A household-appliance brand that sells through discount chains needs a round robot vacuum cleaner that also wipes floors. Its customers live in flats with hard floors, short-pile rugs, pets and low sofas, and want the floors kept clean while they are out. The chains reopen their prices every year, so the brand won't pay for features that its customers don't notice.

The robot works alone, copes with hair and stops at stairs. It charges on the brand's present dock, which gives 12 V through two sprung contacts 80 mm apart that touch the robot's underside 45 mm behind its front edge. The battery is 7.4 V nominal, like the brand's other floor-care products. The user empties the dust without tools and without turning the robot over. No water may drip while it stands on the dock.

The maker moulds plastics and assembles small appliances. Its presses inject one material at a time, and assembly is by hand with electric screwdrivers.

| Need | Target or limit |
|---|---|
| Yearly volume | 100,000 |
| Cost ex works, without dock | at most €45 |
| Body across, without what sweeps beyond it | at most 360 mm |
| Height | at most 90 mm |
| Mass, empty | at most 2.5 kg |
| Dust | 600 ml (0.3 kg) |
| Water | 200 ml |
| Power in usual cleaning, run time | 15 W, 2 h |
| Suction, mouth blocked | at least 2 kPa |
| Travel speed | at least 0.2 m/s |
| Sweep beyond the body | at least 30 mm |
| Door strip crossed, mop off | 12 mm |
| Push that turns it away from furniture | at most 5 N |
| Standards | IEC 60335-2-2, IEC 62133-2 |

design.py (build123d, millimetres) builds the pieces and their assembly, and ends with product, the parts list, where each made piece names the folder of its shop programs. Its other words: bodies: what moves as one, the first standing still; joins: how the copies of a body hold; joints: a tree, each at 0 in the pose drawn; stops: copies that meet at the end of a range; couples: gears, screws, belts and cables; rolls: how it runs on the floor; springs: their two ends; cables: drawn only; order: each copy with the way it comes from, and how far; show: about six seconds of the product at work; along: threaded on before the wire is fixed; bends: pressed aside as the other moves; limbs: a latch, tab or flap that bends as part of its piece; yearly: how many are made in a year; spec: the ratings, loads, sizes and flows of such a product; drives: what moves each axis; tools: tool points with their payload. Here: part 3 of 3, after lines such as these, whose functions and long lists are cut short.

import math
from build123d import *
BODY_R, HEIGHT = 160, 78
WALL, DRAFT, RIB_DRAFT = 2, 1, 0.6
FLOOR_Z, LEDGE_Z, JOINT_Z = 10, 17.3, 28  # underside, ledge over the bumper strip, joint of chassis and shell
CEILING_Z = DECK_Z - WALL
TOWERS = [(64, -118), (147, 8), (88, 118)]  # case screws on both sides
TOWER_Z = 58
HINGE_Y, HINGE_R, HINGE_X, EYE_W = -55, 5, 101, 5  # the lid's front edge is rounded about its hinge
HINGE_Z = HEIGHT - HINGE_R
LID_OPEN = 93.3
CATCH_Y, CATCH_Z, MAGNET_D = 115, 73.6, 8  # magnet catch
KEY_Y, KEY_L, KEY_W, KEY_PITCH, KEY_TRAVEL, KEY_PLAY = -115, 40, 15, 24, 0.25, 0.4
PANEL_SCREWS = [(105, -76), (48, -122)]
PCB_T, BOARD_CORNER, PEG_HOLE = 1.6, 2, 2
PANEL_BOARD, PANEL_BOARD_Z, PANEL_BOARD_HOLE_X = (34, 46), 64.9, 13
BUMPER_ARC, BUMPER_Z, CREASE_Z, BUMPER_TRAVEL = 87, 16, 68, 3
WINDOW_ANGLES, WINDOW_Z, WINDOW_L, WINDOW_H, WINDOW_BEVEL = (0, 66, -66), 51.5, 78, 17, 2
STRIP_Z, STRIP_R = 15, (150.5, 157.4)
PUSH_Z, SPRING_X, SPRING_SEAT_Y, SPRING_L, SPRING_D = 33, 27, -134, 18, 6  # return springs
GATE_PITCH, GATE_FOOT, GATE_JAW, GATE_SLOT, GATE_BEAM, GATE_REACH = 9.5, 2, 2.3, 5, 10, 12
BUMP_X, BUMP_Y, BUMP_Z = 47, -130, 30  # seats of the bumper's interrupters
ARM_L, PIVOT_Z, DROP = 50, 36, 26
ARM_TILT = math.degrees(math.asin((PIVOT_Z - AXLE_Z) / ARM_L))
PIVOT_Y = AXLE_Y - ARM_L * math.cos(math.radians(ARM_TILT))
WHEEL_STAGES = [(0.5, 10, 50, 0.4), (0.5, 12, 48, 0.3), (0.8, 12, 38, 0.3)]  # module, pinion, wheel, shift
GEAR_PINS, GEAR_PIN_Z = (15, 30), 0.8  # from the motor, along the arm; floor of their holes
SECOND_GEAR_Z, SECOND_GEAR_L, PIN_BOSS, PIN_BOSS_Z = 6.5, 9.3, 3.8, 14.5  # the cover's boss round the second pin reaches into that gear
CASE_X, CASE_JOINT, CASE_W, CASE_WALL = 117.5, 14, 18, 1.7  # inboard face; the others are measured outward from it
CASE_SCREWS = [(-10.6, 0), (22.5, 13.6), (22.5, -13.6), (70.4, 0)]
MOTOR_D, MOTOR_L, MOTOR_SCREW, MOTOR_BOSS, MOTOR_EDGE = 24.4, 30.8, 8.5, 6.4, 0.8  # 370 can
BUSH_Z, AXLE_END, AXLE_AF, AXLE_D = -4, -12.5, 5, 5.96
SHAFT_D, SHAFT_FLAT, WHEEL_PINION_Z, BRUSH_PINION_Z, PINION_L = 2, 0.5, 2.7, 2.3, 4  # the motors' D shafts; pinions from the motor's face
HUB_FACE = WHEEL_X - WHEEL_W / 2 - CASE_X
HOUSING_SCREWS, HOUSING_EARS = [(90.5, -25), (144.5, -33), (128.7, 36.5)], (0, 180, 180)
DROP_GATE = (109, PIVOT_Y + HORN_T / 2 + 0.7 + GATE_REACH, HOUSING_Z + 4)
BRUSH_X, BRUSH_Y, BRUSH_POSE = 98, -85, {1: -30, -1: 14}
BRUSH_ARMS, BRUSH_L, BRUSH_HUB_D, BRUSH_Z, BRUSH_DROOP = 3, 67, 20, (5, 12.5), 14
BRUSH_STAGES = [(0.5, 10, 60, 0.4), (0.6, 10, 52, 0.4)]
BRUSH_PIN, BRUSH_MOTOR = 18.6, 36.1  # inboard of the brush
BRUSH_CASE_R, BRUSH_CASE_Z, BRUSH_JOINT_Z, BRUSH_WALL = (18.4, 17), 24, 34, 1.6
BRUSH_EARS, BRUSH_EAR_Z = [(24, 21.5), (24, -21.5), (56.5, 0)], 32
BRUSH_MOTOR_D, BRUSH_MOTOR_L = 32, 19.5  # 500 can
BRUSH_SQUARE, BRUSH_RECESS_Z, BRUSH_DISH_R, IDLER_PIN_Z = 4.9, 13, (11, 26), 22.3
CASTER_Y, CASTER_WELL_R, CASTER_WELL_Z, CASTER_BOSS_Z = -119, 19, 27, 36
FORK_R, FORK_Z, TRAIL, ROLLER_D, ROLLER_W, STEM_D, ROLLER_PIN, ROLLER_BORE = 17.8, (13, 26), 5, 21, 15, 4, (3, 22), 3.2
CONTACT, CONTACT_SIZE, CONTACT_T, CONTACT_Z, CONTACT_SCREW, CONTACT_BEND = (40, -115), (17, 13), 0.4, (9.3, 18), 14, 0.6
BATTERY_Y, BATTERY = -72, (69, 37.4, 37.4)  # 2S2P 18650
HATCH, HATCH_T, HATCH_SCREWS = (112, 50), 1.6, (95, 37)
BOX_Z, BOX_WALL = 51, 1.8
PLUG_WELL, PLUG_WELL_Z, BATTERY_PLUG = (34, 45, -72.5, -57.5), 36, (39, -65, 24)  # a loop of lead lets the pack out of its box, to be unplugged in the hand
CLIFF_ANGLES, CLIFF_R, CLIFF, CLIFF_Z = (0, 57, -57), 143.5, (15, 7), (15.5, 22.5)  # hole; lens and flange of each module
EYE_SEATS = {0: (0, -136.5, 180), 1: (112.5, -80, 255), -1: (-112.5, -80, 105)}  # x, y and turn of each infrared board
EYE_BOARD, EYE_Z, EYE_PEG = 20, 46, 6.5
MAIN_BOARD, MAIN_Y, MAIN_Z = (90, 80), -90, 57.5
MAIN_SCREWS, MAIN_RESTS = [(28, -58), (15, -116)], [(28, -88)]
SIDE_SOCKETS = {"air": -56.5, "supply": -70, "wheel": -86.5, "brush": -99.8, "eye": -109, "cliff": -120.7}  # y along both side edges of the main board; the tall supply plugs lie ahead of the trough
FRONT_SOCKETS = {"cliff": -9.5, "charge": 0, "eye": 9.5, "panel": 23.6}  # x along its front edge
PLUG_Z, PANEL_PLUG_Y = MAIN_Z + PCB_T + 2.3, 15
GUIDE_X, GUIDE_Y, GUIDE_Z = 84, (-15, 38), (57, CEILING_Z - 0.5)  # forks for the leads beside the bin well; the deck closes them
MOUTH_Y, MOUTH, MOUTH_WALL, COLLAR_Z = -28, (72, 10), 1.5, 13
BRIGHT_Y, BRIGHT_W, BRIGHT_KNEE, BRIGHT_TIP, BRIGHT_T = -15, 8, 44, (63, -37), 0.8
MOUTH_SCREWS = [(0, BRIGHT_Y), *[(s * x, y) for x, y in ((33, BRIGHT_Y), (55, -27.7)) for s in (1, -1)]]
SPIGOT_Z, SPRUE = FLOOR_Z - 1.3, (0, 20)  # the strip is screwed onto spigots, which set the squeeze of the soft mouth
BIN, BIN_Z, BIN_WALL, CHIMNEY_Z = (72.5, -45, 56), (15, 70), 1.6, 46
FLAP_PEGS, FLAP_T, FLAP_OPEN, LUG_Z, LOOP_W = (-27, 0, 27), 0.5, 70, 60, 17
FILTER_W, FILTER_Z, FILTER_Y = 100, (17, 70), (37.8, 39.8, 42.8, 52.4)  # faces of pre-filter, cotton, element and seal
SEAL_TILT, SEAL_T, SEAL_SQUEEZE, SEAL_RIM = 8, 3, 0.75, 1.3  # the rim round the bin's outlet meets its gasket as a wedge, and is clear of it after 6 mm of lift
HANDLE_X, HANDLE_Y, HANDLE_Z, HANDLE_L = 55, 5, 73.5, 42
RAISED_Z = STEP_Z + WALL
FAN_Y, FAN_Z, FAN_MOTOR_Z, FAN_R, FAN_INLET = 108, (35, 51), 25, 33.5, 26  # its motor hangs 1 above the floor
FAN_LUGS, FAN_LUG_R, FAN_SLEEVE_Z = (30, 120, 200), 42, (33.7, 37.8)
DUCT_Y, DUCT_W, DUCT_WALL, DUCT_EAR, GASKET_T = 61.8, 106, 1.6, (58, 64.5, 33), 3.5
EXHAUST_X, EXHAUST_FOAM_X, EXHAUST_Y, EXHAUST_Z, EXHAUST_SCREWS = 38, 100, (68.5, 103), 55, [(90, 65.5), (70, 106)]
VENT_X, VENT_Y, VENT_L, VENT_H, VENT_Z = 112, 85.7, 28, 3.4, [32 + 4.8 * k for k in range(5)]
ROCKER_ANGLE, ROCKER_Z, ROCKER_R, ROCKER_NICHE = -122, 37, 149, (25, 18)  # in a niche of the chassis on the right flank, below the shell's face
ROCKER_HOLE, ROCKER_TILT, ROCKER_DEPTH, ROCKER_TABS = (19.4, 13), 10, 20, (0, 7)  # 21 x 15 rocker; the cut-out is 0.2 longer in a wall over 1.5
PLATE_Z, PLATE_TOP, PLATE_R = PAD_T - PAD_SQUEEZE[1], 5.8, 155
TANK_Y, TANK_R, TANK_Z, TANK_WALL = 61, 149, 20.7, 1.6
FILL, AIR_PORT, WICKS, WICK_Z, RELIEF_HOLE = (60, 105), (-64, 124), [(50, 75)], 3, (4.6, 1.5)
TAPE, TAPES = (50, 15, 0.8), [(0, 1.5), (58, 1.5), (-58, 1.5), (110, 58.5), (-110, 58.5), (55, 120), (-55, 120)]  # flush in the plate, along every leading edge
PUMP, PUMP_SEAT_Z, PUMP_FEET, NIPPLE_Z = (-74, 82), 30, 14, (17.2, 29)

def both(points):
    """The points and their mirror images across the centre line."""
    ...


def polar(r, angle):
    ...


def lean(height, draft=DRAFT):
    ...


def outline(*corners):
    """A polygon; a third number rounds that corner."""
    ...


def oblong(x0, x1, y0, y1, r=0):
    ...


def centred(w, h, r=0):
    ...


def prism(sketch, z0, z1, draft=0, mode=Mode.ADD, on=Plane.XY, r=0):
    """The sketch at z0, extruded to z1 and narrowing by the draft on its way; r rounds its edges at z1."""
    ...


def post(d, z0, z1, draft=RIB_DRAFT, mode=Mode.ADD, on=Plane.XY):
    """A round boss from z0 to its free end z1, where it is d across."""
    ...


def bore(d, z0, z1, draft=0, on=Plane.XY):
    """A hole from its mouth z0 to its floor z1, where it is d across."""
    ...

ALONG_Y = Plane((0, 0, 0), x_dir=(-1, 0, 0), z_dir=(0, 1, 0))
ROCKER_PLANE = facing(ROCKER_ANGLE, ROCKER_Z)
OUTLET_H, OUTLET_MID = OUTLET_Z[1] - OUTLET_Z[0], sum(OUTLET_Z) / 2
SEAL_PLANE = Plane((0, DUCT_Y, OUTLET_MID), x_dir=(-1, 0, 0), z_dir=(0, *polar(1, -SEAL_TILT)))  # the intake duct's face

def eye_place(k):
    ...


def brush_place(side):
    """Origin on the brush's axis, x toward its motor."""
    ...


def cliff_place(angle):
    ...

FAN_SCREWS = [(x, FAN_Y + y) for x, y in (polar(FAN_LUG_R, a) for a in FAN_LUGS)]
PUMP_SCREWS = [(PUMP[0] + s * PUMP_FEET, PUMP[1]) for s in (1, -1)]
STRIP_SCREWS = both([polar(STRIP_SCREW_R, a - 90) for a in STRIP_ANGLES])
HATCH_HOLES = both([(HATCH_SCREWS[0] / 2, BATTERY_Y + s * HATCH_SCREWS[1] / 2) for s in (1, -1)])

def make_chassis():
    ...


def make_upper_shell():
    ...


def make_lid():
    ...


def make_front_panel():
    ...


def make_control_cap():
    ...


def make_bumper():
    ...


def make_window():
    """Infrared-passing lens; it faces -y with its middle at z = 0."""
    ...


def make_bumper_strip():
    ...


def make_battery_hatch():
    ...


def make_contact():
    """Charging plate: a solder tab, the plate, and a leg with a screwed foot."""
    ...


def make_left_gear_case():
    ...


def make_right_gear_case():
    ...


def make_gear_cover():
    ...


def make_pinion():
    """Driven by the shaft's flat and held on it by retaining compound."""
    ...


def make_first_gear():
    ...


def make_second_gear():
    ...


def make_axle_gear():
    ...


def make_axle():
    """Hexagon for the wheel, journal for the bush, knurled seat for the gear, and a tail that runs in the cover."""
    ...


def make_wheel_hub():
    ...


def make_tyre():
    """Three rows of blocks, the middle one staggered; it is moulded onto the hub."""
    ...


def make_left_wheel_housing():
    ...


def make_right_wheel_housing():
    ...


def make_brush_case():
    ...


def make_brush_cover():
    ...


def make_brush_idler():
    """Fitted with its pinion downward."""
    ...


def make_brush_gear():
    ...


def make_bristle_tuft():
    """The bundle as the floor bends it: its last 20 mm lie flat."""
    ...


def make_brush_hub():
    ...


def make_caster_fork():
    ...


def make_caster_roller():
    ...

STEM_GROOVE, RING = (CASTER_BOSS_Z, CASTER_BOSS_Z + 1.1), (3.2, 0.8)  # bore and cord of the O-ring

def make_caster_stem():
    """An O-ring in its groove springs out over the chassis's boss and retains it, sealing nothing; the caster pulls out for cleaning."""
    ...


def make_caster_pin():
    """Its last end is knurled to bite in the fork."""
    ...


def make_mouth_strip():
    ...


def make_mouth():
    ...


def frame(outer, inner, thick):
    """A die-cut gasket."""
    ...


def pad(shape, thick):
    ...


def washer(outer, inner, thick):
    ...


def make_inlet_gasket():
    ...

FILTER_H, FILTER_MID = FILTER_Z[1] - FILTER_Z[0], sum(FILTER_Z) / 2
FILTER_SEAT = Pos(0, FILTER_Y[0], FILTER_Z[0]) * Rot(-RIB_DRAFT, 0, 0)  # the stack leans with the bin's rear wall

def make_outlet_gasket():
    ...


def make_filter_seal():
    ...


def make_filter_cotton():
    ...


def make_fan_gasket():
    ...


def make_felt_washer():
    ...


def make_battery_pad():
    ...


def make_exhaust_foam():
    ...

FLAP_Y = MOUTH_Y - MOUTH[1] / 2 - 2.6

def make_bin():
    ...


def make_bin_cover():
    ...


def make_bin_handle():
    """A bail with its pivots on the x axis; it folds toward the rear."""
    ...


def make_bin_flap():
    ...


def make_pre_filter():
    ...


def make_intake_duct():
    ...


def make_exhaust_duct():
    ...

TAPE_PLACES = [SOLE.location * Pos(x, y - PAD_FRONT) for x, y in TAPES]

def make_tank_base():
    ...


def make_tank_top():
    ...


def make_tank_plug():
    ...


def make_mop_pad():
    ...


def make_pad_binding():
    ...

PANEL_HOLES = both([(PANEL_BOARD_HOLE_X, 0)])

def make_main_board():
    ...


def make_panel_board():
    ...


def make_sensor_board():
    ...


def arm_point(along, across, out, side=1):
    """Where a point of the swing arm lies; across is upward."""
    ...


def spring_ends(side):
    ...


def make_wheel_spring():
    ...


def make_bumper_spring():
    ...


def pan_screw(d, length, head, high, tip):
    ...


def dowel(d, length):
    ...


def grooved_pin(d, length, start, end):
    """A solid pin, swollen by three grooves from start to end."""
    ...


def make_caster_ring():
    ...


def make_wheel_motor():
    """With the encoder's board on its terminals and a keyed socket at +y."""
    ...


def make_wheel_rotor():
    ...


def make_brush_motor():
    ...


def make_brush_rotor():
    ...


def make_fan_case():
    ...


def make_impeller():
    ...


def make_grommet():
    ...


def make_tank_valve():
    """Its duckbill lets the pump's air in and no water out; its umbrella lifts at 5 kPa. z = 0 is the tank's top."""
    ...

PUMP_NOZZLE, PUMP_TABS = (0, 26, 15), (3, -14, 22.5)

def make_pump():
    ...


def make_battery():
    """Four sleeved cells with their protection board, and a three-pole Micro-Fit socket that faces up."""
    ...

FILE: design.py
def make_hepa_filter():
    deep, pleats = FILTER_Y[3] - FILTER_Y[2], 18
    step = (FILTER_W - 4) / (2 * pleats)
    folds = [(2 - FILTER_W / 2 + k * step, 0.6 + (deep - 2) * (k % 2)) for k in range(2 * pleats + 1)]
    with BuildPart() as element:
        add(frame(centred(FILTER_W, FILTER_H, 2), centred(FILTER_W - 8, FILTER_H - 8), deep))
        prism(outline(*folds, *[(x, z + 0.9) for x, z in folds[::-1]]), 2 - FILTER_H / 2, FILTER_H / 2 - 2, on=Plane.XZ)
    return element.part


def make_cliff_sensor():
    (w, d), h, ledge = CLIFF, CLIFF_Z[1] - CLIFF_Z[0], LEDGE_Z - CLIFF_Z[0] - 0.1
    with BuildPart() as module:
        prism(centred(w + 3, d - 0.2), h, h + 1)
        prism(centred(w - 4, d - 0.4), 0, h)
        for s in (1, -1):  # snap legs
            leg = ((-1, h), (-0.2, h), (-0.2, ledge), (0.4, ledge), (0.4, ledge - 0.3), (-0.4, 0), (-1, 0))
            prism(outline(*[(s * (w / 2 + x), z) for x, z in leg]), 0.2, d / 2 - 0.3, on=Plane.XZ)
        prism(centred(1, d), 0, 0.8, mode=Mode.SUBTRACT)  # between emitter and receiver
    return module.part


GATE_SOCKET = (0, 4.5, 4)


def make_interrupter():
    """Two jaws toward -y with the beam upright between them, a foot with two holes, and a keyed socket that faces up."""
    with BuildPart() as gate:
        prism(centred(GATE_PITCH + 6, 6, 1), 0, GATE_FOOT)
        prism(oblong(-2.4, 2.4, -GATE_REACH, 0), 0, 2 * GATE_JAW + GATE_SLOT)
        prism(oblong(-2.4, 2.4, -GATE_REACH, -3), GATE_JAW, GATE_JAW + GATE_SLOT, mode=Mode.SUBTRACT)
        prism(oblong(-3.5, 3.5, 2.5, 6.5), 0, GATE_SOCKET[2])
        with GridLocations(GATE_PITCH, 0, 2, 1):
            bore(2.35, 0, GATE_FOOT)
    return gate.part


def make_rocker_housing():
    with BuildPart() as housing:
        prism(centred(21, 15, 1), 0, 2)
        prism(centred(18.9, 12.7), -12.5, 0)
        for s in (1, -1):
            prism(outline((s * 9.4, -0.8), (s * 10.15, -2.9), (s * 9.4, -8.1)), -2.9, 2.9, on=Plane.XZ)  # snap wedges
        prism(centred(16.9, 11.3), -4.6, 2, mode=Mode.SUBTRACT)
        bore(1.3, -6.1, 6.1, on=Plane.XZ.shift_origin((0, 0, 1)))
        with Locations(*[(x, 0) for x in ROCKER_TABS]):
            prism(centred(0.8, 4.8), -12.5, -ROCKER_DEPTH)
    return housing.part


def make_rocker():
    """Drawn off."""
    r, on = 8.3, Plane(Pos(0, 0, 1) * Rot(0, -ROCKER_TILT, 0) * Plane.XZ.location)
    end = 1.3 + lean(r, ROCKER_TILT)
    with BuildPart() as rocker:
        prism(outline((0, 1.3), (r, end), (r, -2), (-r, -2), (-r, end)), -5.5, 5.5, on=on)
        post(2 * r, -6, 6, 0, Mode.INTERSECT, on)
        post(1.2, -6.05, 6.05, 0, on=on)
    return rocker.part


def make_key_switch():
    with BuildPart() as body:
        prism(centred(6, 6), 0, 3.5)
        bore(3.7, 3.5, 2.7 - KEY_TRAVEL)
        with GridLocations(7.5, 4.5, 2, 2):
            prism(centred(1.5, 0.7), 0, 0.3)
    return body.part


def make_key_stem():
    with BuildPart() as stem:
        post(3.5, 2.7, 5, 0)
    return stem.part


# ---------------------------------------------------------------- where the copies lie
SIDES = {1: "left", -1: "right"}
UP, DOWN, AHEAD, BEHIND = (0, 0, 1), (0, 0, -1), (0, -1, 0), (0, 1, 0)
OVER = Rot(180, 0, 0)

BRUSH_TOP = BRUSH_JOINT_Z + BRUSH_WALL
ROCKER_PLACE = ROCKER_PLANE.location * Pos(0, 0, ROCKER_R)


def arm_place(side):
    return Plane((side * CASE_X, PIVOT_Y, PIVOT_Z), x_dir=(0, *polar(1, -ARM_TILT)), z_dir=(side, 0, 0)).location


def brush_turn(side):
    return brush_place(side) * Rot(0, 0, BRUSH_POSE[side] * 360 / BRUSH_STAGES[1][2])


def upright(y, z):
    """A flat piece standing across the robot, from y to the rear."""
    return Pos(0, y, z) * ALONG_Y.location


def in_stack(k):
    return FILTER_SEAT * upright(FILTER_Y[k] - FILTER_Y[0], FILTER_H / 2)


def crosswise(x, y, z, length):
    """A pin along x with its middle at the point."""
    return Pos(x - length / 2, y, z) * Rot(0, 90, 0)


GATE_SEATS = [(BUMP_X, BUMP_Y, BUMP_Z), DROP_GATE]
KEY_PLACES = [Pos(0, KEY_Y + s * KEY_PITCH / 2, PANEL_BOARD_Z + PCB_T) for s in SIDES]

if __name__ == "__main__":
    small, long = pan_screw(2.2, 6.5, 4.2, 1.8, 1.76), pan_screw(2.2, 9.5, 4.2, 1.8, 1.76)
    large, wafer = pan_screw(2.9, 9.5, 5.5, 2.4, 2.32), pan_screw(2.2, 6.5, 4.2, 0.7, 1.76)
    m2, m3, wide = pan_screw(2, 4, 4, 1.6, 0.24), pan_screw(3, 6, 5.6, 2.4, 0.36), pan_screw(2.2, 6.5, 7, 1.8, 1.76)
    window, contact, cliff, eye = make_window(), make_contact(), make_cliff_sensor(), make_sensor_board()
    cover, pinion, first, second, last = make_gear_cover(), make_pinion(), make_first_gear(), make_second_gear(), make_axle_gear()
    axle, hub, tyre, motor, rotor = make_axle(), make_wheel_hub(), make_tyre(), make_wheel_motor(), make_wheel_rotor()
    brush_case, brush_cover, idler, brush_gear = make_brush_case(), make_brush_cover(), make_brush_idler(), make_brush_gear()
    brush_motor, brush_rotor, brush_hub, tuft, felt = make_brush_motor(), make_brush_rotor(), make_brush_hub(), make_bristle_tuft(), make_felt_washer()
    pull, push, gate, key, stem = make_wheel_spring(), make_bumper_spring(), make_interrupter(), make_key_switch(), make_key_stem()
    bush, magnet, grommet, wick, tape = washer(10, 6, 10), dowel(MAGNET_D, 2), make_grommet(), dowel(4.8, 5), pad(centred(*TAPE[:2]), TAPE[2])
    pin16, pin12, hinge_pin, handle_pin = dowel(2, 16), dowel(2, 12), grooved_pin(2, 12, 4, 8), grooved_pin(1.5, 12, 8.8, 11.7)
    arms, brushes = [arm_place(s) for s in SIDES], [brush_place(s) for s in SIDES]
    assembly = Compound(children=[
        Pos() * make_chassis(),  # Chassis-1
        Pos() * make_upper_shell(),  # Upper shell-1
        *[Pos(x, y, TOWER_Z - WALL) * OVER * large for x, y in both(TOWERS)],  # Shell screw
        Pos() * make_lid(),  # Lid-1
        *[crosswise(s * HINGE_X, HINGE_Y, HINGE_Z, 12) * hinge_pin for s in SIDES],  # Hinge pin
        *[Pos(0, CATCH_Y, z) * magnet for z in (CATCH_Z - 2.2, CATCH_Z + 0.2)],  # Magnet
        Pos() * make_front_panel(),  # Front panel-1
        *[Pos(x, y, CEILING_Z) * OVER * small for x, y in both(PANEL_SCREWS)],  # Panel screw
        Pos(0, KEY_Y) * make_control_cap(),  # Control cap-1
        Pos(0, KEY_Y, PANEL_BOARD_Z) * make_panel_board(),  # Panel board-1
        *[Pos(x, KEY_Y, PANEL_BOARD_Z) * OVER * small for x, _ in PANEL_HOLES],  # Panel board screw
        *[place * key for place in KEY_PLACES],  # Key switch
        *[place * stem for place in KEY_PLACES],  # Key stem
        ROCKER_PLACE * make_rocker_housing(),  # Main switch-1
        ROCKER_PLACE * make_rocker(),  # Main switch rocker-1
        Pos() * make_bumper(),  # Bumper-1
        *[Rot(0, 0, a) * Pos(0, 0, WINDOW_Z) * window for a in WINDOW_ANGLES],  # Window
        Pos() * make_bumper_strip(),  # Bumper strip-1
        *[Pos(x, y, STRIP_Z + 0.8) * OVER * wafer for x, y in STRIP_SCREWS],  # Strip screw
        *[Pos(s * SPRING_X, SPRING_SEAT_Y, PUSH_Z) * Rot(90, 0, 0) * push for s in SIDES],  # Bumper spring
        *[Pos(s * x, y, z) * gate for x, y, z in GATE_SEATS for s in SIDES],  # Photo interrupter
        *[Pos(s * (x + GATE_PITCH / 2), y, z + GATE_FOOT) * small for x, y, z in GATE_SEATS for s in SIDES],  # Switch screw
        Pos() * make_left_wheel_housing(),  # Left wheel housing-1
        Pos() * make_right_wheel_housing(),  # Right wheel housing-1
        *[Pos(s * x, y, PIVOT_Z + 3.5) * large for s in SIDES for x, y in HOUSING_SCREWS],  # Housing screw
        *[Pos(spring_ends(s)[0]) * Rot(-90, 0, 0) * pull for s in SIDES],  # Wheel spring
        arms[0] * make_left_gear_case(),  # Left gear case-1
        arms[1] * make_right_gear_case(),  # Right gear case-1
        *[arm * cover for arm in arms],  # Gear cover
        *[arm * Pos(x, y, CASE_W - 1) * long for arm in arms for x, y in CASE_SCREWS],  # Gear case screw
        *[arm_place(s) * Rot(0, 0, 90 - 90 * s) * motor for s in SIDES],  # Wheel motor
        *[arm * rotor for arm in arms],  # Wheel motor shaft
        *[arm * Pos(0, s * MOTOR_SCREW, WALL) * m2 for arm in arms for s in SIDES],  # Wheel motor screw
        *[arm * Pos(0, 0, WHEEL_PINION_Z) * pinion for arm in arms],  # Pinion
        *[arm * Pos(x, 0, GEAR_PIN_Z) * pin16 for arm in arms for x in GEAR_PINS],  # Gear pin
        *[arm * Pos(GEAR_PINS[0], 0, 3) * first for arm in arms],  # First gear
        *[arm * Pos(GEAR_PINS[1], 0, SECOND_GEAR_Z) * second for arm in arms],  # Second gear
        *[arm * Pos(ARM_L, 0, 10.2) * last for arm in arms],  # Axle gear
        *[arm * Pos(ARM_L, 0, BUSH_Z) * bush for arm in arms],  # Axle bush
        *[arm * Pos(ARM_L, 0) * axle for arm in arms],  # Axle
        *[arm * Pos(ARM_L, 0, HUB_FACE) * hub for arm in arms],  # Wheel hub
        *[arm * Pos(ARM_L, 0, HUB_FACE) * tyre for arm in arms],  # Tyre
        *[arm * Pos(ARM_L, 0, AXLE_END - 2) * OVER * m3 for arm in arms],  # Wheel screw
        *[place * brush_case for place in brushes],  # Brush gear case
        *[place * brush_cover for place in brushes],  # Brush gear cover
        *[place * Pos(x, y, BRUSH_TOP) * long for place in brushes for x, y in BRUSH_EARS],  # Brush drive screw
        *[place * Pos(BRUSH_MOTOR, 0, BRUSH_TOP) * OVER * brush_motor for place in brushes],  # Brush motor
        *[place * Pos(BRUSH_MOTOR, 0, BRUSH_TOP) * OVER * brush_rotor for place in brushes],  # Brush motor shaft
        *[place * Pos(BRUSH_MOTOR, s * MOTOR_SCREW, BRUSH_JOINT_Z) * OVER * m2 for place in brushes for s in SIDES],  # Brush motor screw
        *[place * Pos(BRUSH_MOTOR, 0, BRUSH_TOP - BRUSH_PINION_Z - PINION_L) * pinion for place in brushes],  # Pinion
        *[place * Pos(BRUSH_PIN, 0, IDLER_PIN_Z) * pin12 for place in brushes],  # Idler pin
        *[place * Pos(BRUSH_PIN, 0, BRUSH_JOINT_Z - 1.2) * OVER * idler for place in brushes],  # Brush idler
        *[brush_turn(s) * brush_gear for s in SIDES],  # Brush gear
        *[place * Pos(0, 0, BRUSH_RECESS_Z + WALL) * felt for place in brushes],  # Felt washer
        *[brush_turn(s) * brush_hub for s in SIDES],  # Brush hub
        *[brush_turn(s) * Rot(0, 0, 360 * k / BRUSH_ARMS) * tuft for s in SIDES for k in range(BRUSH_ARMS)],  # Bristle tuft
        *[place * Pos(0, 0, BRUSH_Z[0] + 2) * OVER * small for place in brushes],  # Brush screw
        Pos(0, CASTER_Y) * make_caster_fork(),  # Caster fork-1
        Pos(0, CASTER_Y) * make_caster_stem(),  # Caster stem-1
        Pos(0, CASTER_Y, sum(STEM_GROOVE) / 2) * make_caster_ring(),  # Caster ring-1
        Pos(0, CASTER_Y + TRAIL, ROLLER_D / 2) * Rot(0, 90, 0) * make_caster_roller(),  # Caster roller-1
        crosswise(0, CASTER_Y + TRAIL, ROLLER_D / 2, ROLLER_PIN[1]) * make_caster_pin(),  # Caster pin-1
        *[Pos(s * CONTACT[0], CONTACT[1], CONTACT_Z[0]) * Rot(0, 0, 90 - 90 * s) * contact for s in SIDES],  # Charging contact
        *[Pos(s * (CONTACT[0] + CONTACT_SCREW), CONTACT[1], CONTACT_Z[1] + CONTACT_T) * small for s in SIDES],  # Contact screw
        Pos(0, BATTERY_Y, FLOOR_Z + HATCH_T) * make_battery(),  # Battery-1
        Pos(0, BATTERY_Y, BOX_Z - 3) * make_battery_pad(),  # Battery pad-1
        Pos(0, BATTERY_Y, FLOOR_Z) * make_battery_hatch(),  # Battery hatch-1
        *[Pos(x, y, FLOOR_Z + 2.1) * OVER * small for x, y in HATCH_HOLES],  # Hatch screw
        Pos(0, MAIN_Y, MAIN_Z) * make_main_board(),  # Main board-1
        *[Pos(x, y, MAIN_Z + PCB_T) * small for x, y in both(MAIN_SCREWS)],  # Main board screw
        *[eye_place(k) * Pos(0, 0, EYE_Z) * eye for k in EYE_SEATS],  # Sensor board
        *[eye_place(k) * Pos(0, 0, EYE_Z + PCB_T) * small for k in EYE_SEATS],  # Sensor screw
        *[cliff_place(a) * Pos(0, 0, CLIFF_Z[0]) * cliff for a in CLIFF_ANGLES],  # Cliff sensor
        Pos() * make_mouth(),  # Suction mouth-1
        Pos(0, 0, SPIGOT_Z - BRIGHT_T) * make_mouth_strip(),  # Mouth strip-1
        *[Pos(x, y, SPIGOT_Z - BRIGHT_T) * OVER * small for x, y in MOUTH_SCREWS],  # Mouth screw
        Pos(0, MOUTH_Y, COLLAR_Z) * make_inlet_gasket(),  # Inlet gasket-1
        Pos() * make_bin(),  # Dust bin-1
        Pos() * make_bin_cover(),  # Bin cover-1
        Pos(0, HANDLE_Y, HANDLE_Z) * make_bin_handle(),  # Bin handle-1
        *[Pos(s * (HANDLE_X - 6), HANDLE_Y, HANDLE_Z) * Rot(0, 90 * s, 0) * handle_pin for s in SIDES],  # Handle pin
        Pos(0, FLAP_Y, CHIMNEY_Z) * make_bin_flap(),  # Bin flap-1
        in_stack(0) * make_pre_filter(),  # Pre-filter-1
        in_stack(1) * make_filter_cotton(),  # Filter cotton-1
        in_stack(2) * make_hepa_filter(),  # HEPA filter-1
        in_stack(3) * make_filter_seal(),  # Filter seal-1
        SEAL_PLANE.offset(-SEAL_T).location * make_outlet_gasket(),  # Outlet gasket-1
        Pos() * make_intake_duct(),  # Intake duct-1
        *[Pos(x, y, DUCT_EAR[2] + 2) * long for x, y in both([DUCT_EAR[:2]])],  # Intake screw
        Pos(0, FAN_Y, FAN_Z[1]) * make_fan_gasket(),  # Fan gasket-1
        Pos(0, FAN_Y) * make_fan_case(),  # Fan-1
        Pos(0, FAN_Y) * make_impeller(),  # Fan impeller-1
        *[Pos(x, y, FAN_Z[0]) * grommet for x, y in FAN_SCREWS],  # Fan grommet
        *[Pos(x, y, FAN_SLEEVE_Z[1]) * wide for x, y in FAN_SCREWS],  # Fan screw
        Pos() * make_exhaust_duct(),  # Exhaust duct-1
        Pos(EXHAUST_FOAM_X, sum(EXHAUST_Y) / 2, (RAISED_Z + EXHAUST_Z - 1) / 2) * Plane.YZ.location * make_exhaust_foam(),  # Exhaust foam-1
        *[Pos(x, y, PUMP_SEAT_Z + 2) * small for x, y in EXHAUST_SCREWS],  # Exhaust screw
        Pos(*PUMP, PUMP_SEAT_Z) * make_pump(),  # Pump-1
        *[Pos(x, y, PUMP_SEAT_Z + 2) * small for x, y in PUMP_SCREWS],  # Pump screw
        Pos() * make_tank_base(),  # Tank base-1
        Pos() * make_tank_top(),  # Tank top-1
        Pos(*FILL, TANK_Z) * make_tank_plug(),  # Tank plug-1
        Pos(*AIR_PORT, TANK_Z) * make_tank_valve(),  # Tank grommet-1
        *[Pos(x, y, WICK_Z) * wick for x, y in both(WICKS)],  # Wick
        *[place * tape for place in TAPE_PLACES],  # Hook-and-loop tape
        Pos() * make_mop_pad(),  # Mop pad-1
        Pos() * make_pad_binding(),  # Pad binding-1
    ])


# ---------------------------------------------------------------- product
def copies(name, *numbers):
    return [f"{name}-{n}" for n in numbers]


def share(name, each, k):
    """The copies of a piece that belong to side k (1 left, 2 right)."""
    return copies(name, *range(each * (k - 1) + 1, each * k + 1))


def made(name, material, finish, **more):
    return {name: {"folder": name.lower().replace(" ", "_").replace("-", "_"), "material": material, "finish": finish, **more}}


def unit(name, material, finish, grams, **more):
    return {"bought": name, "material": material, "finish": finish, "grams": grams, **more}


def put(what, way=None, travel=60):
    return {"put": what if isinstance(what, list) else [what], **({"from": list(way), "travel": travel} if way else {})}


def hinge(name, on, moves, at, axis, **more):
    return {"name": name, "type": "hinge", "on": on, "moves": moves, "at": list(at), "axis": list(axis), **more}


def slide(name, on, moves, at, axis, travel, **more):
    return {"name": name, "type": "slide", "on": on, "moves": moves, "at": list(at), "axis": list(axis), "range": [0, travel], **more}


def lead(d, colour, start, *way, side=1, end_on="chassis", shift=0, twist=0):
    """A wire from start to the last of way, both (point, direction), through the points between; side -1 mirrors it,
    shift lays it beside that way, and twist winds it so many degrees round that way from end to end."""
    points = [Vector(p) for p in (start[0], *way[:-1], way[-1][0])]
    ways = [Vector(start[1]), *[(b - a).normalized() + (c - b).normalized() for a, b, c in zip(points, points[1:], points[2:])], Vector(way[-1][1])]
    bodies, across = ["chassis"] * (len(points) - 1) + [end_on], ways[0].cross(Vector(UP))
    for k, w in enumerate(ways):
        level = w.normalized().cross(Vector(UP))
        across = level.normalized() * math.copysign(1, level.dot(across)) if level.length > 0.3 else across
        points[k] += across.rotate(Axis((0, 0, 0), w), twist * k / (len(ways) - 1)) * shift
    return {"d": d, "finish": colour, "through": [[body, [side * p.X, p.Y, p.Z], [side * w.X, w.Y, w.Z]] for body, p, w in zip(bodies, points, [w.normalized() for w in ways])]}


def loom(d, colours, *route, **more):
    """Wires that run side by side; colours in their order at the main board's socket, from the nose to the rear or along x."""
    colours = colours.split()[::-1]
    return [lead(d, f"{colour} plastic", *route, shift=d * (k - (len(colours) - 1) / 2), **more) for k, colour in enumerate(colours)]


def side_socket(name, off=0):
    return (MAIN_BOARD[0] / 2, SIDE_SOCKETS[name] + off, PLUG_Z), (1, 0, 0)


def front_socket(name, off=0):
    return (FRONT_SOCKETS[name] + off, MAIN_Y - MAIN_BOARD[1] / 2, PLUG_Z), AHEAD


def guided(off, z):
    """The way of a lead through both forks."""
    return [(GUIDE_X + off, y, z) for y in (-38, *GUIDE_Y)]


def battery_lead(d, colour, n):
    """Round a loop of slack beside the board, and down the plug's well into the pack's socket."""
    x, y, z = BATTERY_PLUG
    return lead(d, colour, side_socket("supply"), (59, -70, 60), (72, -60, 54), (61, -51.5, 49), (47, -60, 46.5), (x + 1.5, y, 38), ((x, y, z), DOWN), shift=2.2 * n)


def gate_socket(seat):
    return tuple(Vector(seat) + Vector(GATE_SOCKET)), DOWN


def eye_socket(k):
    return tuple((eye_place(k) * Pos(0, -EYE_BOARD / 2, EYE_Z + PCB_T + 2.1)).position), (*polar(1, EYE_SEATS[k][2] + 90), 0)


def cliff_socket(angle):
    return tuple((cliff_place(angle) * Pos(0, 0, CLIFF_Z[1] + 1)).position), DOWN


BLACK, GLOSS, POM, NYLON = "#1b1b1d plastic", "#0c0c0d plastic", "white plastic", "#2a2a2c plastic"
WIRES, EYE_WIRES, CLIFF_WIRES = {-1: "red plastic", 1: "black plastic"}, {1: "red white yellow orange black", -1: "black orange yellow white red"}, "orange yellow black"
HALF_TWIST = 180  # of a loom between two boards, whose sockets face each other, so that it joins pin 1 to pin 1
WHEEL_MOTOR = "brushed DC motor 370, 7.4 V, 5400 rpm, 1.3 A and 12 mN m stalled, with Hall encoder"
BRUSH_MOTOR_NAME = "brushed DC motor 500, 7.4 V, 5000 rpm, 0.7 A and 6 mN m stalled"
BLOWER = "brushless fan motor with centrifugal impeller and scroll, 67 mm, 7.4 V 14 W, 18000 rpm, 2.5 kPa at 22000 rpm with its inlet shut, with driver, PWM input and speed output"
ROCKER = "rectangular rocker switch 21 x 15, cut-out 19.2 x 13, 1-pole, 10 A"
KEY = "tactile switch 6 x 6 x 5, surface mount, 1.6 N"
MOTOR_THREADS = [{"male": False, "d": 2, "pitch": 0.4, "from": [0, s * MOTOR_SCREW, 0], "to": [0, s * MOTOR_SCREW, -3]} for s in SIDES]
SMALL_THREAD = [{"male": True, "d": 2.2, "pitch": -1, "from": [0, 0, 0], "to": [0, 0, -6.5]}]

pieces = {
    **made("Chassis", "ABS", BLACK), **made("Upper shell", "ABS", BLACK), **made("Lid", "ABS", GLOSS), **made("Front panel", "ABS", GLOSS),
    **made("Control cap", "PC", BLACK), **made("Bumper", "ABS", BLACK), **made("Window", "PC", "#b00016 plastic"), **made("Bumper strip", "ABS", BLACK),
    **made("Battery hatch", "ABS", BLACK), **made("Charging contact", "brass C260", "nickel"), **made("Battery pad", "foam", "dark grey foam"),
    **made("Left wheel housing", "ABS", BLACK), **made("Right wheel housing", "ABS", BLACK),
    **made("Left gear case", "PA6-GF30", NYLON), **made("Right gear case", "PA6-GF30", NYLON), **made("Gear cover", "PA6-GF30", NYLON),
    **made("Pinion", "alloy steel 42CrMo4", "steel"), **made("First gear", "acetal (POM)", POM), **made("Second gear", "acetal (POM)", POM), **made("Axle gear", "acetal (POM)", POM),
    **made("Axle", "cold-heading steel C10C", "nickel"), **made("Wheel hub", "ABS", BLACK), **made("Tyre", "TPE", "#c9c9cb rubber"),
    **made("Wheel spring", "stainless steel 304", "stainless steel"), **made("Bumper spring", "stainless steel 304", "stainless steel"),
    **made("Brush gear case", "PA6-GF30", NYLON), **made("Brush gear cover", "PA6-GF30", NYLON), **made("Brush idler", "acetal (POM)", POM), **made("Brush gear", "acetal (POM)", POM),
    **made("Brush hub", "TPU", "#d8d8dc plastic"), **made("Felt washer", "felt", "grey felt"),
    **made("Caster fork", "acetal (POM)", BLACK), **made("Caster roller", "acetal (POM)", NYLON),
    **made("Caster stem", "cold-heading steel C10C", "nickel"), **made("Caster pin", "cold-heading steel C10C", "nickel"),
    **made("Suction mouth", "TPE", "#d9560f rubber"), **made("Mouth strip", "stainless steel 430", "stainless steel"), **made("Inlet gasket", "foam", "dark grey foam"),
    **made("Dust bin", "ABS", "clear"), **made("Bin cover", "ABS", "clear"), **made("Bin handle", "ABS", "#d9560f plastic"), **made("Bin flap", "silicone", "grey rubber"),
    **made("Pre-filter", "PP", "grey plastic"), **made("Filter cotton", "felt", "white felt"), **made("Filter seal", "foam", "dark grey foam"),
    **made("Outlet gasket", "foam", "dark grey foam"), **made("Fan gasket", "foam", "dark grey foam"), **made("Exhaust foam", "foam", "dark grey foam"),
    **made("Intake duct", "ABS", BLACK), **made("Exhaust duct", "ABS", BLACK),
    **made("Tank base", "ABS", NYLON), **made("Tank top", "ABS", NYLON), **made("Tank plug", "silicone", "grey rubber"), **made("Mop pad", "fabric", "#8fc1ee fabric"),
    **made("Main board", "FR4", "green"), **made("Panel board", "FR4", "green"), **made("Sensor board", "FR4", "green"),
    "Wheel motor": unit(WHEEL_MOTOR, "steel", "zinc steel", 52, threads=MOTOR_THREADS), "Wheel motor shaft": unit(WHEEL_MOTOR, "steel", "steel", 3),
    "Brush motor": unit(BRUSH_MOTOR_NAME, "steel", "zinc steel", 44, threads=MOTOR_THREADS), "Brush motor shaft": unit(BRUSH_MOTOR_NAME, "steel", "steel", 0.65),
    "Fan": unit(BLOWER, "PC-ABS", NYLON, 85), "Fan impeller": unit(BLOWER, "PA6-GF30", "grey plastic", 20),
    "Pump": unit("micro diaphragm air pump 7.4 V 0.7 W", "ABS", "white plastic", 30),
    "Battery": unit("lithium-ion battery pack 2S2P 18650, 7.4 V 4400 mAh, with protection board and thermistor", "lithium-ion cells", "blue plastic", 195),
    "Cliff sensor": unit("infrared cliff sensor module 3.3 V, emitter with its resistor and phototransistor on pins of their own, behind a daylight filter", "PC", "#30060a plastic", 2),
    "HEPA filter": unit("pleated HEPA filter element 100 x 53 x 10 in a frame", "filter paper", "white paper", 14),
    "Photo interrupter": unit("slotted photo interrupter 3.3 V, 5 mm slot 9 deep, with its resistor and a three-pin socket", "PC", "black plastic", 1),
    "Main switch": unit(ROCKER, "PA66", "black plastic", 3), "Main switch rocker": unit(ROCKER, "PA66", "black plastic", 1),
    "Key switch": unit(KEY, "PA6", "black plastic", 0.25), "Key stem": unit(KEY, "POM", "grey plastic", 0.03),
    "Axle bush": unit("sintered bronze bush 6 x 10 x 10", "sintered bronze SINT-A50, oil-soaked", "bronze", 3.3),
    "Bristle tuft": unit("bundle of nylon bristles, 50 long", "nylon bristle", "#3a3a3c plastic", 0.3),
    "Fan grommet": unit("rubber grommet for a 6 mm hole, 6 x 4, 1.5 mm panel", "rubber", "black rubber", 0.23, flexible=True),
    "Tank grommet": unit("silicone duckbill and umbrella combination valve for a 6 mm hole, relief at 5 kPa", "silicone", "grey rubber", 0.3, flexible=True),
    "Pad binding": unit("polyester binding tape, 10 wide", "fabric", "#dbe8f8 fabric", 2),
    "Wick": unit("felt wick 4.8 x 5", "felt", "white felt", 0.03), "Hook-and-loop tape": unit("low-profile hook-and-loop tape 15 x 50, hooks self-adhesive", "fabric", "white fabric", 0.4),
    "Magnet": {"bought": "MAGNET 8x2"}, "Caster ring": {"bought": "ORING 3.2x0.8"},
    "Hinge pin": unit("grooved pin ISO 8742 2 x 12, grooved in its middle third", "steel", "zinc steel", 0.29),
    "Handle pin": unit("grooved pin ISO 8745 1.5 x 12, taper-grooved from one end", "steel", "zinc steel", 0.16),
    "Idler pin": {"bought": "ISO2338 2x12"}, "Gear pin": {"bought": "ISO2338 2x16"},
    "Wheel motor screw": {"bought": "ISO7045 M2x4"}, "Brush motor screw": {"bought": "ISO7045 M2x4"}, "Wheel screw": {"bought": "ISO7045 M3x6"},
    "Shell screw": {"bought": "TAPPING 2.9x9.5"}, "Housing screw": {"bought": "TAPPING 2.9x9.5"},
    "Fan screw": unit("thread-forming screw 2.2 x 6.5 with a 7 mm washer head", "steel", "zinc steel", 0.5, threads=SMALL_THREAD),
    "Strip screw": unit("thread-forming screw 2.2 x 6.5 with a 4.2 x 0.7 wafer head", "steel", "zinc steel", 0.2, threads=SMALL_THREAD),  # sunk in the strip, which slides over sills
    **{f"{name} screw": {"bought": "TAPPING 2.2x9.5"} for name in ("Gear case", "Brush drive", "Intake")},
    **{f"{name} screw": {"bought": "TAPPING 2.2x6.5"} for name in ("Panel", "Panel board", "Brush", "Contact", "Hatch", "Main board", "Sensor", "Switch", "Mouth", "Exhaust", "Pump")},
}

bodies = {
    "chassis": [],
    "lid": ["Lid-1", "Magnet-2"],
    "key": ["Control cap-1", *copies("Key stem", 1, 2)],
    "rocker": ["Main switch rocker-1"],
    "bumper": ["Bumper-1", "Bumper strip-1", *share("Window", 3, 1), *share("Strip screw", 6, 1), *copies("Bumper spring", 1, 2)],
    "caster fork": ["Caster fork-1", "Caster stem-1", "Caster ring-1", "Caster pin-1"],
    "caster roller": ["Caster roller-1"],
    "impeller": ["Fan impeller-1"],
    "bin": ["Dust bin-1", "Bin cover-1", "Bin flap-1", "Pre-filter-1", "Filter cotton-1", "HEPA filter-1", "Filter seal-1", *copies("Handle pin", 1, 2)],
    "handle": ["Bin handle-1"],
}
joints = [
    hinge("lid", "chassis", "lid", (0, HINGE_Y, HINGE_Z), (1, 0, 0), range=[0, LID_OPEN], holds_by="hand"),  # two magnets keep it shut, its weight past centre keeps it open
    slide("key", "chassis", "key", (0, KEY_Y, HEIGHT), DOWN, KEY_TRAVEL),  # the cap floats on two keys and rocks to press one of them
    hinge("main switch", "chassis", "rocker", (ROCKER_PLACE * Pos(0, 0, 1)).position, UP, range=[0, 2 * ROCKER_TILT]),
    slide("bumper", "chassis", "bumper", (0, -BODY_R, PUSH_Z), BEHIND, BUMPER_TRAVEL),  # hit on one side, it swings a little on its guide pegs and cuts only that side's beam
    hinge("caster swivel", "chassis", "caster fork", (0, CASTER_Y, CASTER_WELL_Z), UP),
    hinge("caster roller", "caster fork", "caster roller", (0, CASTER_Y + TRAIL, ROLLER_D / 2), (1, 0, 0)),
    hinge("fan", "chassis", "impeller", (0, FAN_Y, FAN_Z[0]), UP),
    slide("bin", "chassis", "bin", (0, HANDLE_Y, BIN_Z[0]), UP, 70, comes_out=True, holds_by="hand", after={"lid": LID_OPEN}),
    hinge("handle", "bin", "handle", (0, HANDLE_Y, HANDLE_Z), (1, 0, 0), range=[0, 180], holds_by="hand", after={"lid": LID_OPEN}),
]
stops = [
    *[{"joint": "lid", "at": at, "between": ["Lid-1", other]} for at, other in ((0, "Upper shell-1"), (LID_OPEN, "Upper shell-1"), (LID_OPEN, "Front panel-1"))],
    *[{"joint": "bumper", "at": at, "between": [copy, "Chassis-1"]} for at, copy in ((0, "Bumper strip-1"), (BUMPER_TRAVEL, "Bumper-1"))],
]
joins = [
    *[[c, "Upper shell-1", "press"] for c in copies("Hinge pin", 1, 2)], ["Magnet-1", "Upper shell-1", "glue"], ["Magnet-2", "Lid-1", "glue"],
    *[[c, "Panel board-1", "solder"] for c in copies("Key switch", 1, 2)], ["Main switch-1", "Chassis-1", "snap"],
    *[[c, "Bumper-1", "press"] for c in copies("Bumper spring", 1, 2)],
    *[[c, "Bumper-1", "glue"] for c in share("Window", 3, 1)], *[[c, "Chassis-1", "snap"] for c in share("Cliff sensor", 3, 1)],
    ["Caster stem-1", "Caster fork-1", "press"], ["Caster pin-1", "Caster fork-1", "press"],
    ["Battery pad-1", "Chassis-1", "glue"], ["Inlet gasket-1", "Chassis-1", "glue"], ["Outlet gasket-1", "Intake duct-1", "glue"], ["Fan gasket-1", "Fan-1", "glue"],
    ["Filter seal-1", "HEPA filter-1", "glue"], ["Exhaust foam-1", "Exhaust duct-1", "glue"], ["Bin cover-1", "Dust bin-1", "snap"],
    ["Bin flap-1", "Dust bin-1", "press"],  # buttoned over three headed pegs
    *[[c, "Bin cover-1", "press"] for c in copies("Handle pin", 1, 2)],
    ["Tank top-1", "Tank base-1", "weld"],  # butt-welded on a hot plate, and drawn as welded
    ["Pad binding-1", "Mop pad-1", "sew"], ["Tank base-1", "Chassis-1", "snap"], *[[c, "Tank top-1", "press"] for c in ("Tank plug-1", "Tank grommet-1")], *[[c, "Tank base-1", "press"] for c in copies("Wick", 1, 2)],
    *[[c, other, how] for c in share("Hook-and-loop tape", len(TAPES), 1) for other, how in (("Tank base-1", "glue"), ("Mop pad-1", "sew"))],  # the loop halves are sewn to the pad, which peels off for washing
]
couples, springs, bends, cables, modules = [], [], [], [], []
drives = [{"joint": "fan", "by": ["Fan-1", "Fan impeller-1"], "rated": 0.005, "peak": 0.01, "speed": 108000}]

for k, (s, side) in enumerate(SIDES.items(), 1):
    case, housing, out, inward = f"{side.title()} gear case-1", f"{side.title()} wheel housing-1", (s, 0, 0), (-s, 0, 0)
    arm, wheel, brush = f"{side} arm", f"{side} wheel", f"{side} brush"
    bodies |= {
        arm: [case, f"Gear cover-{k}", f"Wheel motor-{k}", f"Axle bush-{k}", *share("Gear pin", 2, k), *share("Gear case screw", 4, k), *share("Wheel motor screw", 2, k)],
        wheel: [f"{name}-{k}" for name in ("Axle", "Axle gear", "Wheel hub", "Tyre", "Wheel screw")],
        f"{side} second gear": [f"Second gear-{k}"], f"{side} first gear": [f"First gear-{k}"], f"{wheel} rotor": [f"Wheel motor shaft-{k}", f"Pinion-{k}"],
        brush: [f"Brush gear-{k}", f"Brush hub-{k}", f"Brush screw-{k}", *share("Bristle tuft", BRUSH_ARMS, k)],
        f"{side} idler": [f"Brush idler-{k}"], f"{brush} rotor": [f"Brush motor shaft-{k}", f"Pinion-{k + 2}"],
    }
    wheel_train = [(wheel, ARM_L, f"Axle gear-{k}"), (f"{side} second gear", GEAR_PINS[1], f"Second gear-{k}"), (f"{side} first gear", GEAR_PINS[0], f"First gear-{k}"), (f"{wheel} rotor", 0, f"Pinion-{k}")]
    brush_train = [(brush, 0, f"Brush gear-{k}"), (f"{side} idler", BRUSH_PIN, f"Brush idler-{k}"), (f"{brush} rotor", BRUSH_MOTOR, f"Pinion-{k + 2}")]
    joints += [
        hinge(arm, "chassis", arm, arm_point(0, 0, 0, s), (-1, 0, 0), range=[0, DROP], lifted=True),  # the robot's weight keeps it on its upper stop, against the spring and the tyre's rated pull
        *[hinge(name, arm, name, arm_point(along, 0, 0, s), (1, 0, 0)) for name, along, _ in wheel_train],
        *[hinge(name, "chassis", name, (s * (BRUSH_X - along), BRUSH_Y, BRUSH_CASE_Z), (0, 0, -s)) for name, along, _ in brush_train],
    ]
    for train, stages in ((wheel_train, WHEEL_STAGES), (brush_train, BRUSH_STAGES)):
        for slow, fast, (_, small_count, large_count, _) in zip(train, train[1:], stages[::-1]):
            couples.append({"follows": fast[0], "drive": slow[0], "ratio": -large_count / small_count, "between": [fast[2], slow[2]]})
    stops += [{"joint": arm, "at": at, "between": [case, housing]} for at in (0, DROP)]
    drives += [  # 63:1 at 73% and 31:1 at 81%
        {"joint": wheel, "by": [f"Wheel motor-{k}", f"Wheel motor shaft-{k}"], "rated": 0.12, "peak": 0.55, "speed": 510},
        {"joint": brush, "by": [f"Brush motor-{k}", f"Brush motor shaft-{k}"], "rated": 0.03, "peak": 0.15, "speed": 960},
    ]
    springs += [
        {"copy": f"Wheel spring-{k}", "from": [arm, list(spring_ends(s)[0])], "to": ["chassis", list(spring_ends(s)[1])]},
        {"copy": f"Bumper spring-{k}", "from": ["chassis", [s * SPRING_X, SPRING_SEAT_Y, PUSH_Z]], "to": ["bumper", [s * SPRING_X, SPRING_SEAT_Y - SPRING_L, PUSH_Z]]},
    ]
    bends += [[c, f"{name}-{k}"] for c in share("Bristle tuft", BRUSH_ARMS, k) for name in ("Tyre", "Wheel hub")]  # the tips of the bristles flick past the wheel
    joins += [
        [f"Axle bush-{k}", case, "press"], [f"Axle gear-{k}", f"Axle-{k}", "press"], [f"Tyre-{k}", f"Wheel hub-{k}", "overmould"],
        [f"Pinion-{k}", f"Wheel motor shaft-{k}", "glue"], [f"Pinion-{k + 2}", f"Brush motor shaft-{k}", "glue"],
        [f"Wheel screw-{k}", f"Axle-{k}", "glue"], *[[c, f"{name} motor-{k}", "glue"] for name in ("Wheel", "Brush") for c in share(f"{name} motor screw", 2, k)],  # threadlocker
        *[[f"Brush hub-{k}", c, "overmould"] for c in share("Bristle tuft", BRUSH_ARMS, k)],
    ]
    modules += [
        {"group": f"{side} axle", "steps": [put(f"Axle-{k}"), put(f"Axle gear-{k}", out, 20)]},
        {"group": wheel, "steps": [put(f"Wheel hub-{k}"), {"put": [f"Tyre-{k}"], "in_place": "poured"}]},  # injection moulded onto the hub
        {"group": arm, "steps": [
            put(case), put(f"Axle bush-{k}", inward, 30), put(share("Gear pin", 2, k), out, 25), put([f"Wheel motor-{k}", f"Wheel motor shaft-{k}"], inward, 40),
            put(share("Wheel motor screw", 2, k), out, 25), put(f"Pinion-{k}", out, 25), put(f"First gear-{k}", out, 25), put(f"Second gear-{k}", out, 25),
            put(f"@{side} axle", out, 40), put(f"Gear cover-{k}", out, 20), put(share("Gear case screw", 4, k), out, 20), put(f"@{wheel}", inward, 45), put(f"Wheel screw-{k}", inward, 20)]},
        {"group": f"{brush} motor", "steps": [
            put(f"Brush gear cover-{k}"), put([f"Brush motor-{k}", f"Brush motor shaft-{k}"], UP, 20), put(share("Brush motor screw", 2, k), DOWN, 15), put(f"Pinion-{k + 2}", DOWN, 15)]},
        {"group": f"{brush} drive", "steps": [
            put(f"Brush gear case-{k}"), put(f"Idler pin-{k}", UP, 20), put(f"Brush gear-{k}", UP, 35), put(f"Brush idler-{k}", UP, 20), put(f"@{brush} motor", UP, 20)]},
        {"group": brush, "steps": [put(share("Bristle tuft", BRUSH_ARMS, k)), {"put": [f"Brush hub-{k}"], "in_place": "poured"}]},  # injection moulded round the tufts
    ]
    cables += [
        *loom(1.1, "orange yellow grey red black", side_socket("wheel", -3), (62, -88, 62), (78, -80, 61), (87.7, -66, 55), (tuple(arm_point(-4, 17, 1 - MOTOR_L)), BEHIND), side=s, end_on=arm),
        *loom(0.8, "green green green", side_socket("wheel", 5), (62, -80, 64.5), (77, -70, 64), (90, -52, 64), (95, -35, 65), (102, -29.5, 66), (106.5, -29.1, 65.5), gate_socket(DROP_GATE), side=s),
        *loom(0.8, EYE_WIRES[s], side_socket("eye"), (72, -108, 57), (84, -92, 51), (86, -80, 50), (93, -75, 49.7), eye_socket(1), side=s, twist=HALF_TWIST),
        *loom(0.8, CLIFF_WIRES, side_socket("cliff", 1.9), (62, -110, 56), (84, -111, 48), (110, -99, 42), (121, -86, 39), cliff_socket(CLIFF_ANGLES[1]), side=s),
        *loom(0.8, "blue blue blue", side_socket("cliff", -1.9), (53, -123, 56), (50, -125, 45), gate_socket(GATE_SEATS[0]), side=s),
        lead(1.3, WIRES[-s], front_socket("charge", 1), (8, -137, 60.5), (21, -135, 55), (30, -122, 38), ((CONTACT[0] - CONTACT_SIZE[0] / 2 + CONTACT_T / 2, CONTACT[1], CONTACT_Z[1]), DOWN), side=s),
        *[lead(1.2, WIRES[-n], side_socket("brush", n), (60, -97 + 2 * n, 63), (70, -87 + 4 * n, 63), ((BRUSH_X - BRUSH_MOTOR + 11, BRUSH_Y + 4 * n, BRUSH_TOP + BRUSH_MOTOR_L + 2.5), DOWN), side=s)
          for n in WIRES],
    ]

for (n, colour), tab in zip(WIRES.items(), ROCKER_TABS):
    to_rocker = [(ROCKER_PLACE * Pos(tab, rise, -ROCKER_DEPTH - back)).position for back, rise in ((15, 5), (0, 0))]
    (near, end), outward = [(-p.X, p.Y, p.Z) for p in to_rocker], (-ROCKER_PLANE.z_dir.X, ROCKER_PLANE.z_dir.Y, 0)
    cables += [
        battery_lead(2, colour, n),
        lead(2, "red plastic", side_socket("supply", -1.5 * n), (66, -65 - 1.3 * n, 63.5), (80 + n, -50, 63.5), *guided(1.05 * n, 63.5)[1:], (GUIDE_X + 4 + 2 * n, 50, 58), near, (end, outward), side=-1),
        lead(1.2, WIRES[-n], side_socket("air", n), (68, -52 + n, 60), *guided(0, 59 + n), (GUIDE_X - 1, 53, 59 + n), (79 + 2 * n, 64, 60 + n),
             ((-PUMP[0] + n * PUMP_TABS[0], PUMP[1] + PUMP_TABS[1], PUMP_SEAT_Z + PUMP_TABS[2]), DOWN), side=-1),
    ]
# Rails: 7.4 V (6 to 8.4) from the pack, through a slow 7 A fuse on the main board and the 10 A main switch, which cuts every drive. It carries 2 A in usual cleaning (fan 8 W, wheels 3.7,
# brushes 2, logic 1), 3.4 A with the fan on full and every motor at its rating, and 6.2 A with all of them stalled. Battery and main switch: Micro-Fit plugs (8.5 A), 18 AWG; push-on receptacles at the switch.
# 3.3 V, 0.5 A from the regulator. 12 V, 0.9 A from the dock's two contacts to a charger chip that runs by itself, from a flat pack too: 1 A, 8.4 V, with the pack's thermistor.
# Wheel motors (1.3 A peak): one H-bridge each, with motor and encoder on five wires and the wheel-drop interrupter on the three green ones of the same PH plug.
# Brush motors (0.7 A peak, with a shunt that tells a stall) and pump (0.1 A): low-side MOSFETs, red and black pairs. Fan (1.9 A): its own driver, four wires with PWM and speed.
# Infrared boards: five wires each. Cliff sensors and the bumper's interrupters (blue): three each. One MOSFET pulses all their emitters. Keys and lamps: a seven-way ribbon to the panel board, whose plug fits no other socket.
# The leads between boards join like pin numbers, with the red wire on pin 1 (3.3 V) at both ends.
cables += [
    battery_lead(1.1, "white plastic", 0),  # the pack's thermistor
    *loom(1.2, "blue yellow black red", side_socket("air"), (68, -52, 60), *guided(0, 59), (GUIDE_X - 1, 50, 59), (74, 72, 60), (54, 102, 59), (48, 115, 47), (38, 112, 31), ((15, FAN_Y, 29), (-1, 0, 0))),
    *loom(0.8, CLIFF_WIRES, front_socket("cliff"), (-13, -140, 55), (-14, -142.5, 45), (-5, -143.5, 34), cliff_socket(0)),
    *loom(0.8, EYE_WIRES[1], front_socket("eye"), (17, -138, 57), (23, -130, 52), (16, -122, 49.7), (6, -120.5, 49.7), eye_socket(0), twist=HALF_TWIST),
    *loom(0.8, "red white white white white white white", front_socket("panel"), (25, -136, 64.3), (27, -129, 68), (27, -110, 68.6), ((PANEL_BOARD[0] / 2, KEY_Y + PANEL_PLUG_Y, 68.6), (-1, 0, 0)), twist=HALF_TWIST),
    lead(5, "clear", ((PUMP[0], PUMP[1] + PUMP_NOZZLE[1], PUMP_SEAT_Z + PUMP_NOZZLE[2]), BEHIND), ((*AIR_PORT, NIPPLE_Z[1]), DOWN)),  # 3 x 5 silicone air tube, pushed over both nipples
]

order = [
    *modules,
    {"group": "caster", "steps": [put("Caster fork-1"), put("Caster stem-1", DOWN, 40), put("Caster ring-1", UP, 10), put("Caster roller-1", DOWN, 25), put("Caster pin-1", (1, 0, 0), 35)]},
    {"group": "fan", "steps": [put(["Fan-1", "Fan impeller-1"]), put(share("Fan grommet", 3, 1), UP, 20), put("Fan gasket-1", UP, 10)]},
    {"group": "intake", "steps": [put("Intake duct-1"), put("Outlet gasket-1", AHEAD, 10)]},
    {"group": "exhaust", "steps": [put("Exhaust duct-1"), put("Exhaust foam-1", DOWN, 40)]},
    {"group": "panel board", "steps": [put("Panel board-1"), put([*copies("Key switch", 1, 2), *copies("Key stem", 1, 2)], UP, 10)]},
    {"group": "panel", "steps": [put("Front panel-1"), put("Control cap-1", DOWN, 20), put("@panel board", DOWN, 20), put(copies("Panel board screw", 1, 2), DOWN, 15)]},
    {"group": "lid", "steps": [put("Lid-1"), put("Magnet-2", DOWN, 10)]},
    {"group": "top", "steps": [
        put("Upper shell-1"), put("Magnet-1", UP, 15), put("@panel", UP, 20), put(share("Panel screw", 4, 1), DOWN, 60)]},
    {"group": "bumper", "steps": [put("Bumper-1"), *[put(f"Window-{n}", (*polar(1, a + 90), 0), 20) for n, a in enumerate(WINDOW_ANGLES, 1)], put(copies("Bumper spring", 1, 2), BEHIND, 20)]},
    {"group": "filters", "steps": [put("HEPA filter-1"), put("Filter seal-1", BEHIND, 10)]},
    {"group": "bin cover", "steps": [put("Bin cover-1"), put("Bin handle-1", UP, 15), put("Handle pin-1", (1, 0, 0), 30), put("Handle pin-2", (-1, 0, 0), 30)]},
    {"group": "bin", "steps": [put("Dust bin-1"), put("Bin flap-1", UP, 30), *[put(c, (0, *polar(1, 90 - RIB_DRAFT))) for c in ("Pre-filter-1", "@filters", "Filter cotton-1")],
                               put("@bin cover", UP, 20)]},
    {"group": "pad", "steps": [put("Mop pad-1"), put("Pad binding-1", DOWN, 10)]},
    {"group": "tank", "steps": [
        put("Tank base-1"), put(copies("Wick", 1, 2), DOWN, 10), put("Tank top-1", UP, 25), put(["Tank plug-1", "Tank grommet-1"], UP, 10),
        put(share("Hook-and-loop tape", len(TAPES), 1), DOWN, 10), put("@pad", DOWN, 10)]},
    put("Chassis-1"),
    put([*copies("Charging contact", 1, 2), *share("Cliff sensor", 3, 1), "Inlet gasket-1", *copies("Felt washer", 1, 2)], UP), put(copies("Contact screw", 1, 2), UP),
    put(["Main switch-1", "Main switch rocker-1"], ROCKER_PLANE.z_dir, 35),
    put("Suction mouth-1", DOWN, 20), put("Mouth strip-1", DOWN, 20), put(share("Mouth screw", 5, 1), DOWN, 20),
    put("@left brush drive", UP), put("@right brush drive", UP), put(share("Brush drive screw", 6, 1), UP),
    put("@left arm", UP, 70), put("@right arm", UP, 70), put(["Left wheel housing-1", "Right wheel housing-1"], UP), put(share("Housing screw", 6, 1), UP),
    put(share("Photo interrupter", 4, 1), UP), put(share("Switch screw", 4, 1), UP), put(copies("Wheel spring", 1, 2), UP),
    put("@fan", UP), put(share("Fan screw", 3, 1), UP), put("@exhaust", UP), put(copies("Exhaust screw", 1, 2), UP), put("@intake", UP), put(copies("Intake screw", 1, 2), UP),
    put("Pump-1", UP), put(copies("Pump screw", 1, 2), UP), put(share("Sensor board", 3, 1), UP), put(share("Sensor screw", 3, 1), UP),
    put("Main board-1", UP), put(share("Main board screw", 4, 1), UP),
    put("@top", UP, 70), put(share("Shell screw", 6, 1), DOWN, 70), put("@bin", UP, 70),
    put("@lid", UP, 20), put("Hinge pin-1", (1, 0, 0)), put("Hinge pin-2", (-1, 0, 0)),
    put("@bumper", AHEAD, 170), put("Bumper strip-1", DOWN, 20), put(share("Strip screw", 6, 1), DOWN, 20),
    put("Battery pad-1", DOWN), put("Battery-1", DOWN), put("Battery hatch-1", DOWN, 20), put(share("Hatch screw", 4, 1), DOWN, 20),
    put("@caster", DOWN, 40), put("@left brush", DOWN, 20), put("@right brush", DOWN, 20), put(copies("Brush screw", 1, 2), DOWN, 20), put("@tank", DOWN, 35),
]

product = {
    "name": "Slim round robot vacuum and mop, 320 mm",
    "yearly": 100000,
    "pieces": pieces, "bodies": bodies, "joins": joins, "joints": joints, "stops": stops, "couples": couples,
    "springs": springs, "bends": bends, "drives": drives, "cables": cables, "order": order,
    "limbs": [{"name": "flap", "of": "Bin flap-1", "box": [[-MOUTH[0], 2.5, -1], [MOUTH[0], 2 * MOUTH[1], 2]], "at": [0, FLAP_Y + 2.5, CHIMNEY_Z + FLAP_T / 2], "axis": [1, 0, 0], "range": [0, FLAP_OPEN]}],
    "rolls": {"along": list(AHEAD), "wheels": [["left wheel", "Tyre-1"], ["right wheel", "Tyre-2"], ["caster roller", "Caster roller-1"]]},
    "tools": [{"on": "Dust bin-1", "at": [0, HANDLE_Y, BIN_Z[0]], "payload_kg": 0.3}, {"on": "Tank base-1", "at": [0, FILL[1], PLATE_TOP], "payload_kg": 0.2}],  # 600 ml of dust, 200 ml of water
    "spec": {"grams": 2000, "size": [None, None, HEIGHT], "volts": 7.4, "watts": 15, "run_hours": 2,
             "flows": [  # ahead of the filters, where the suction lifts the flap, and behind them
                 {"of": "air", "in": [0, MOUTH_Y, FLOOR_Z], "out": [0, FILTER_Y[0] - 5, FILTER_MID], "open": {"flap": FLAP_OPEN}},
                 {"of": "air", "in": [0, DUCT_Y + 1, OUTLET_MID], "out": [EXHAUST_FOAM_X - 5, VENT_Y, VENT_Z[1]]}]},
    "show": [
        {"move": {"fan": 1440, "flap": FLAP_OPEN}, "seconds": 0.3},
        {"move": {"roll": 300, "left brush": 1440, "right brush": 1440, "fan": 7200}, "seconds": 2.2, "steady": True},
        {"move": {"bumper": BUMPER_TRAVEL}, "seconds": 0.3},
        {"move": {"roll": 200, "bumper": 0, "left brush": 2160, "right brush": 2160, "fan": 10800}, "seconds": 1.2},
        {"move": {"lid": LID_OPEN, "flap": 0}, "seconds": 1},
        {"move": {"handle": 90}, "seconds": 0.5},
        {"move": {"bin": 70}, "seconds": 1},
    ],
}
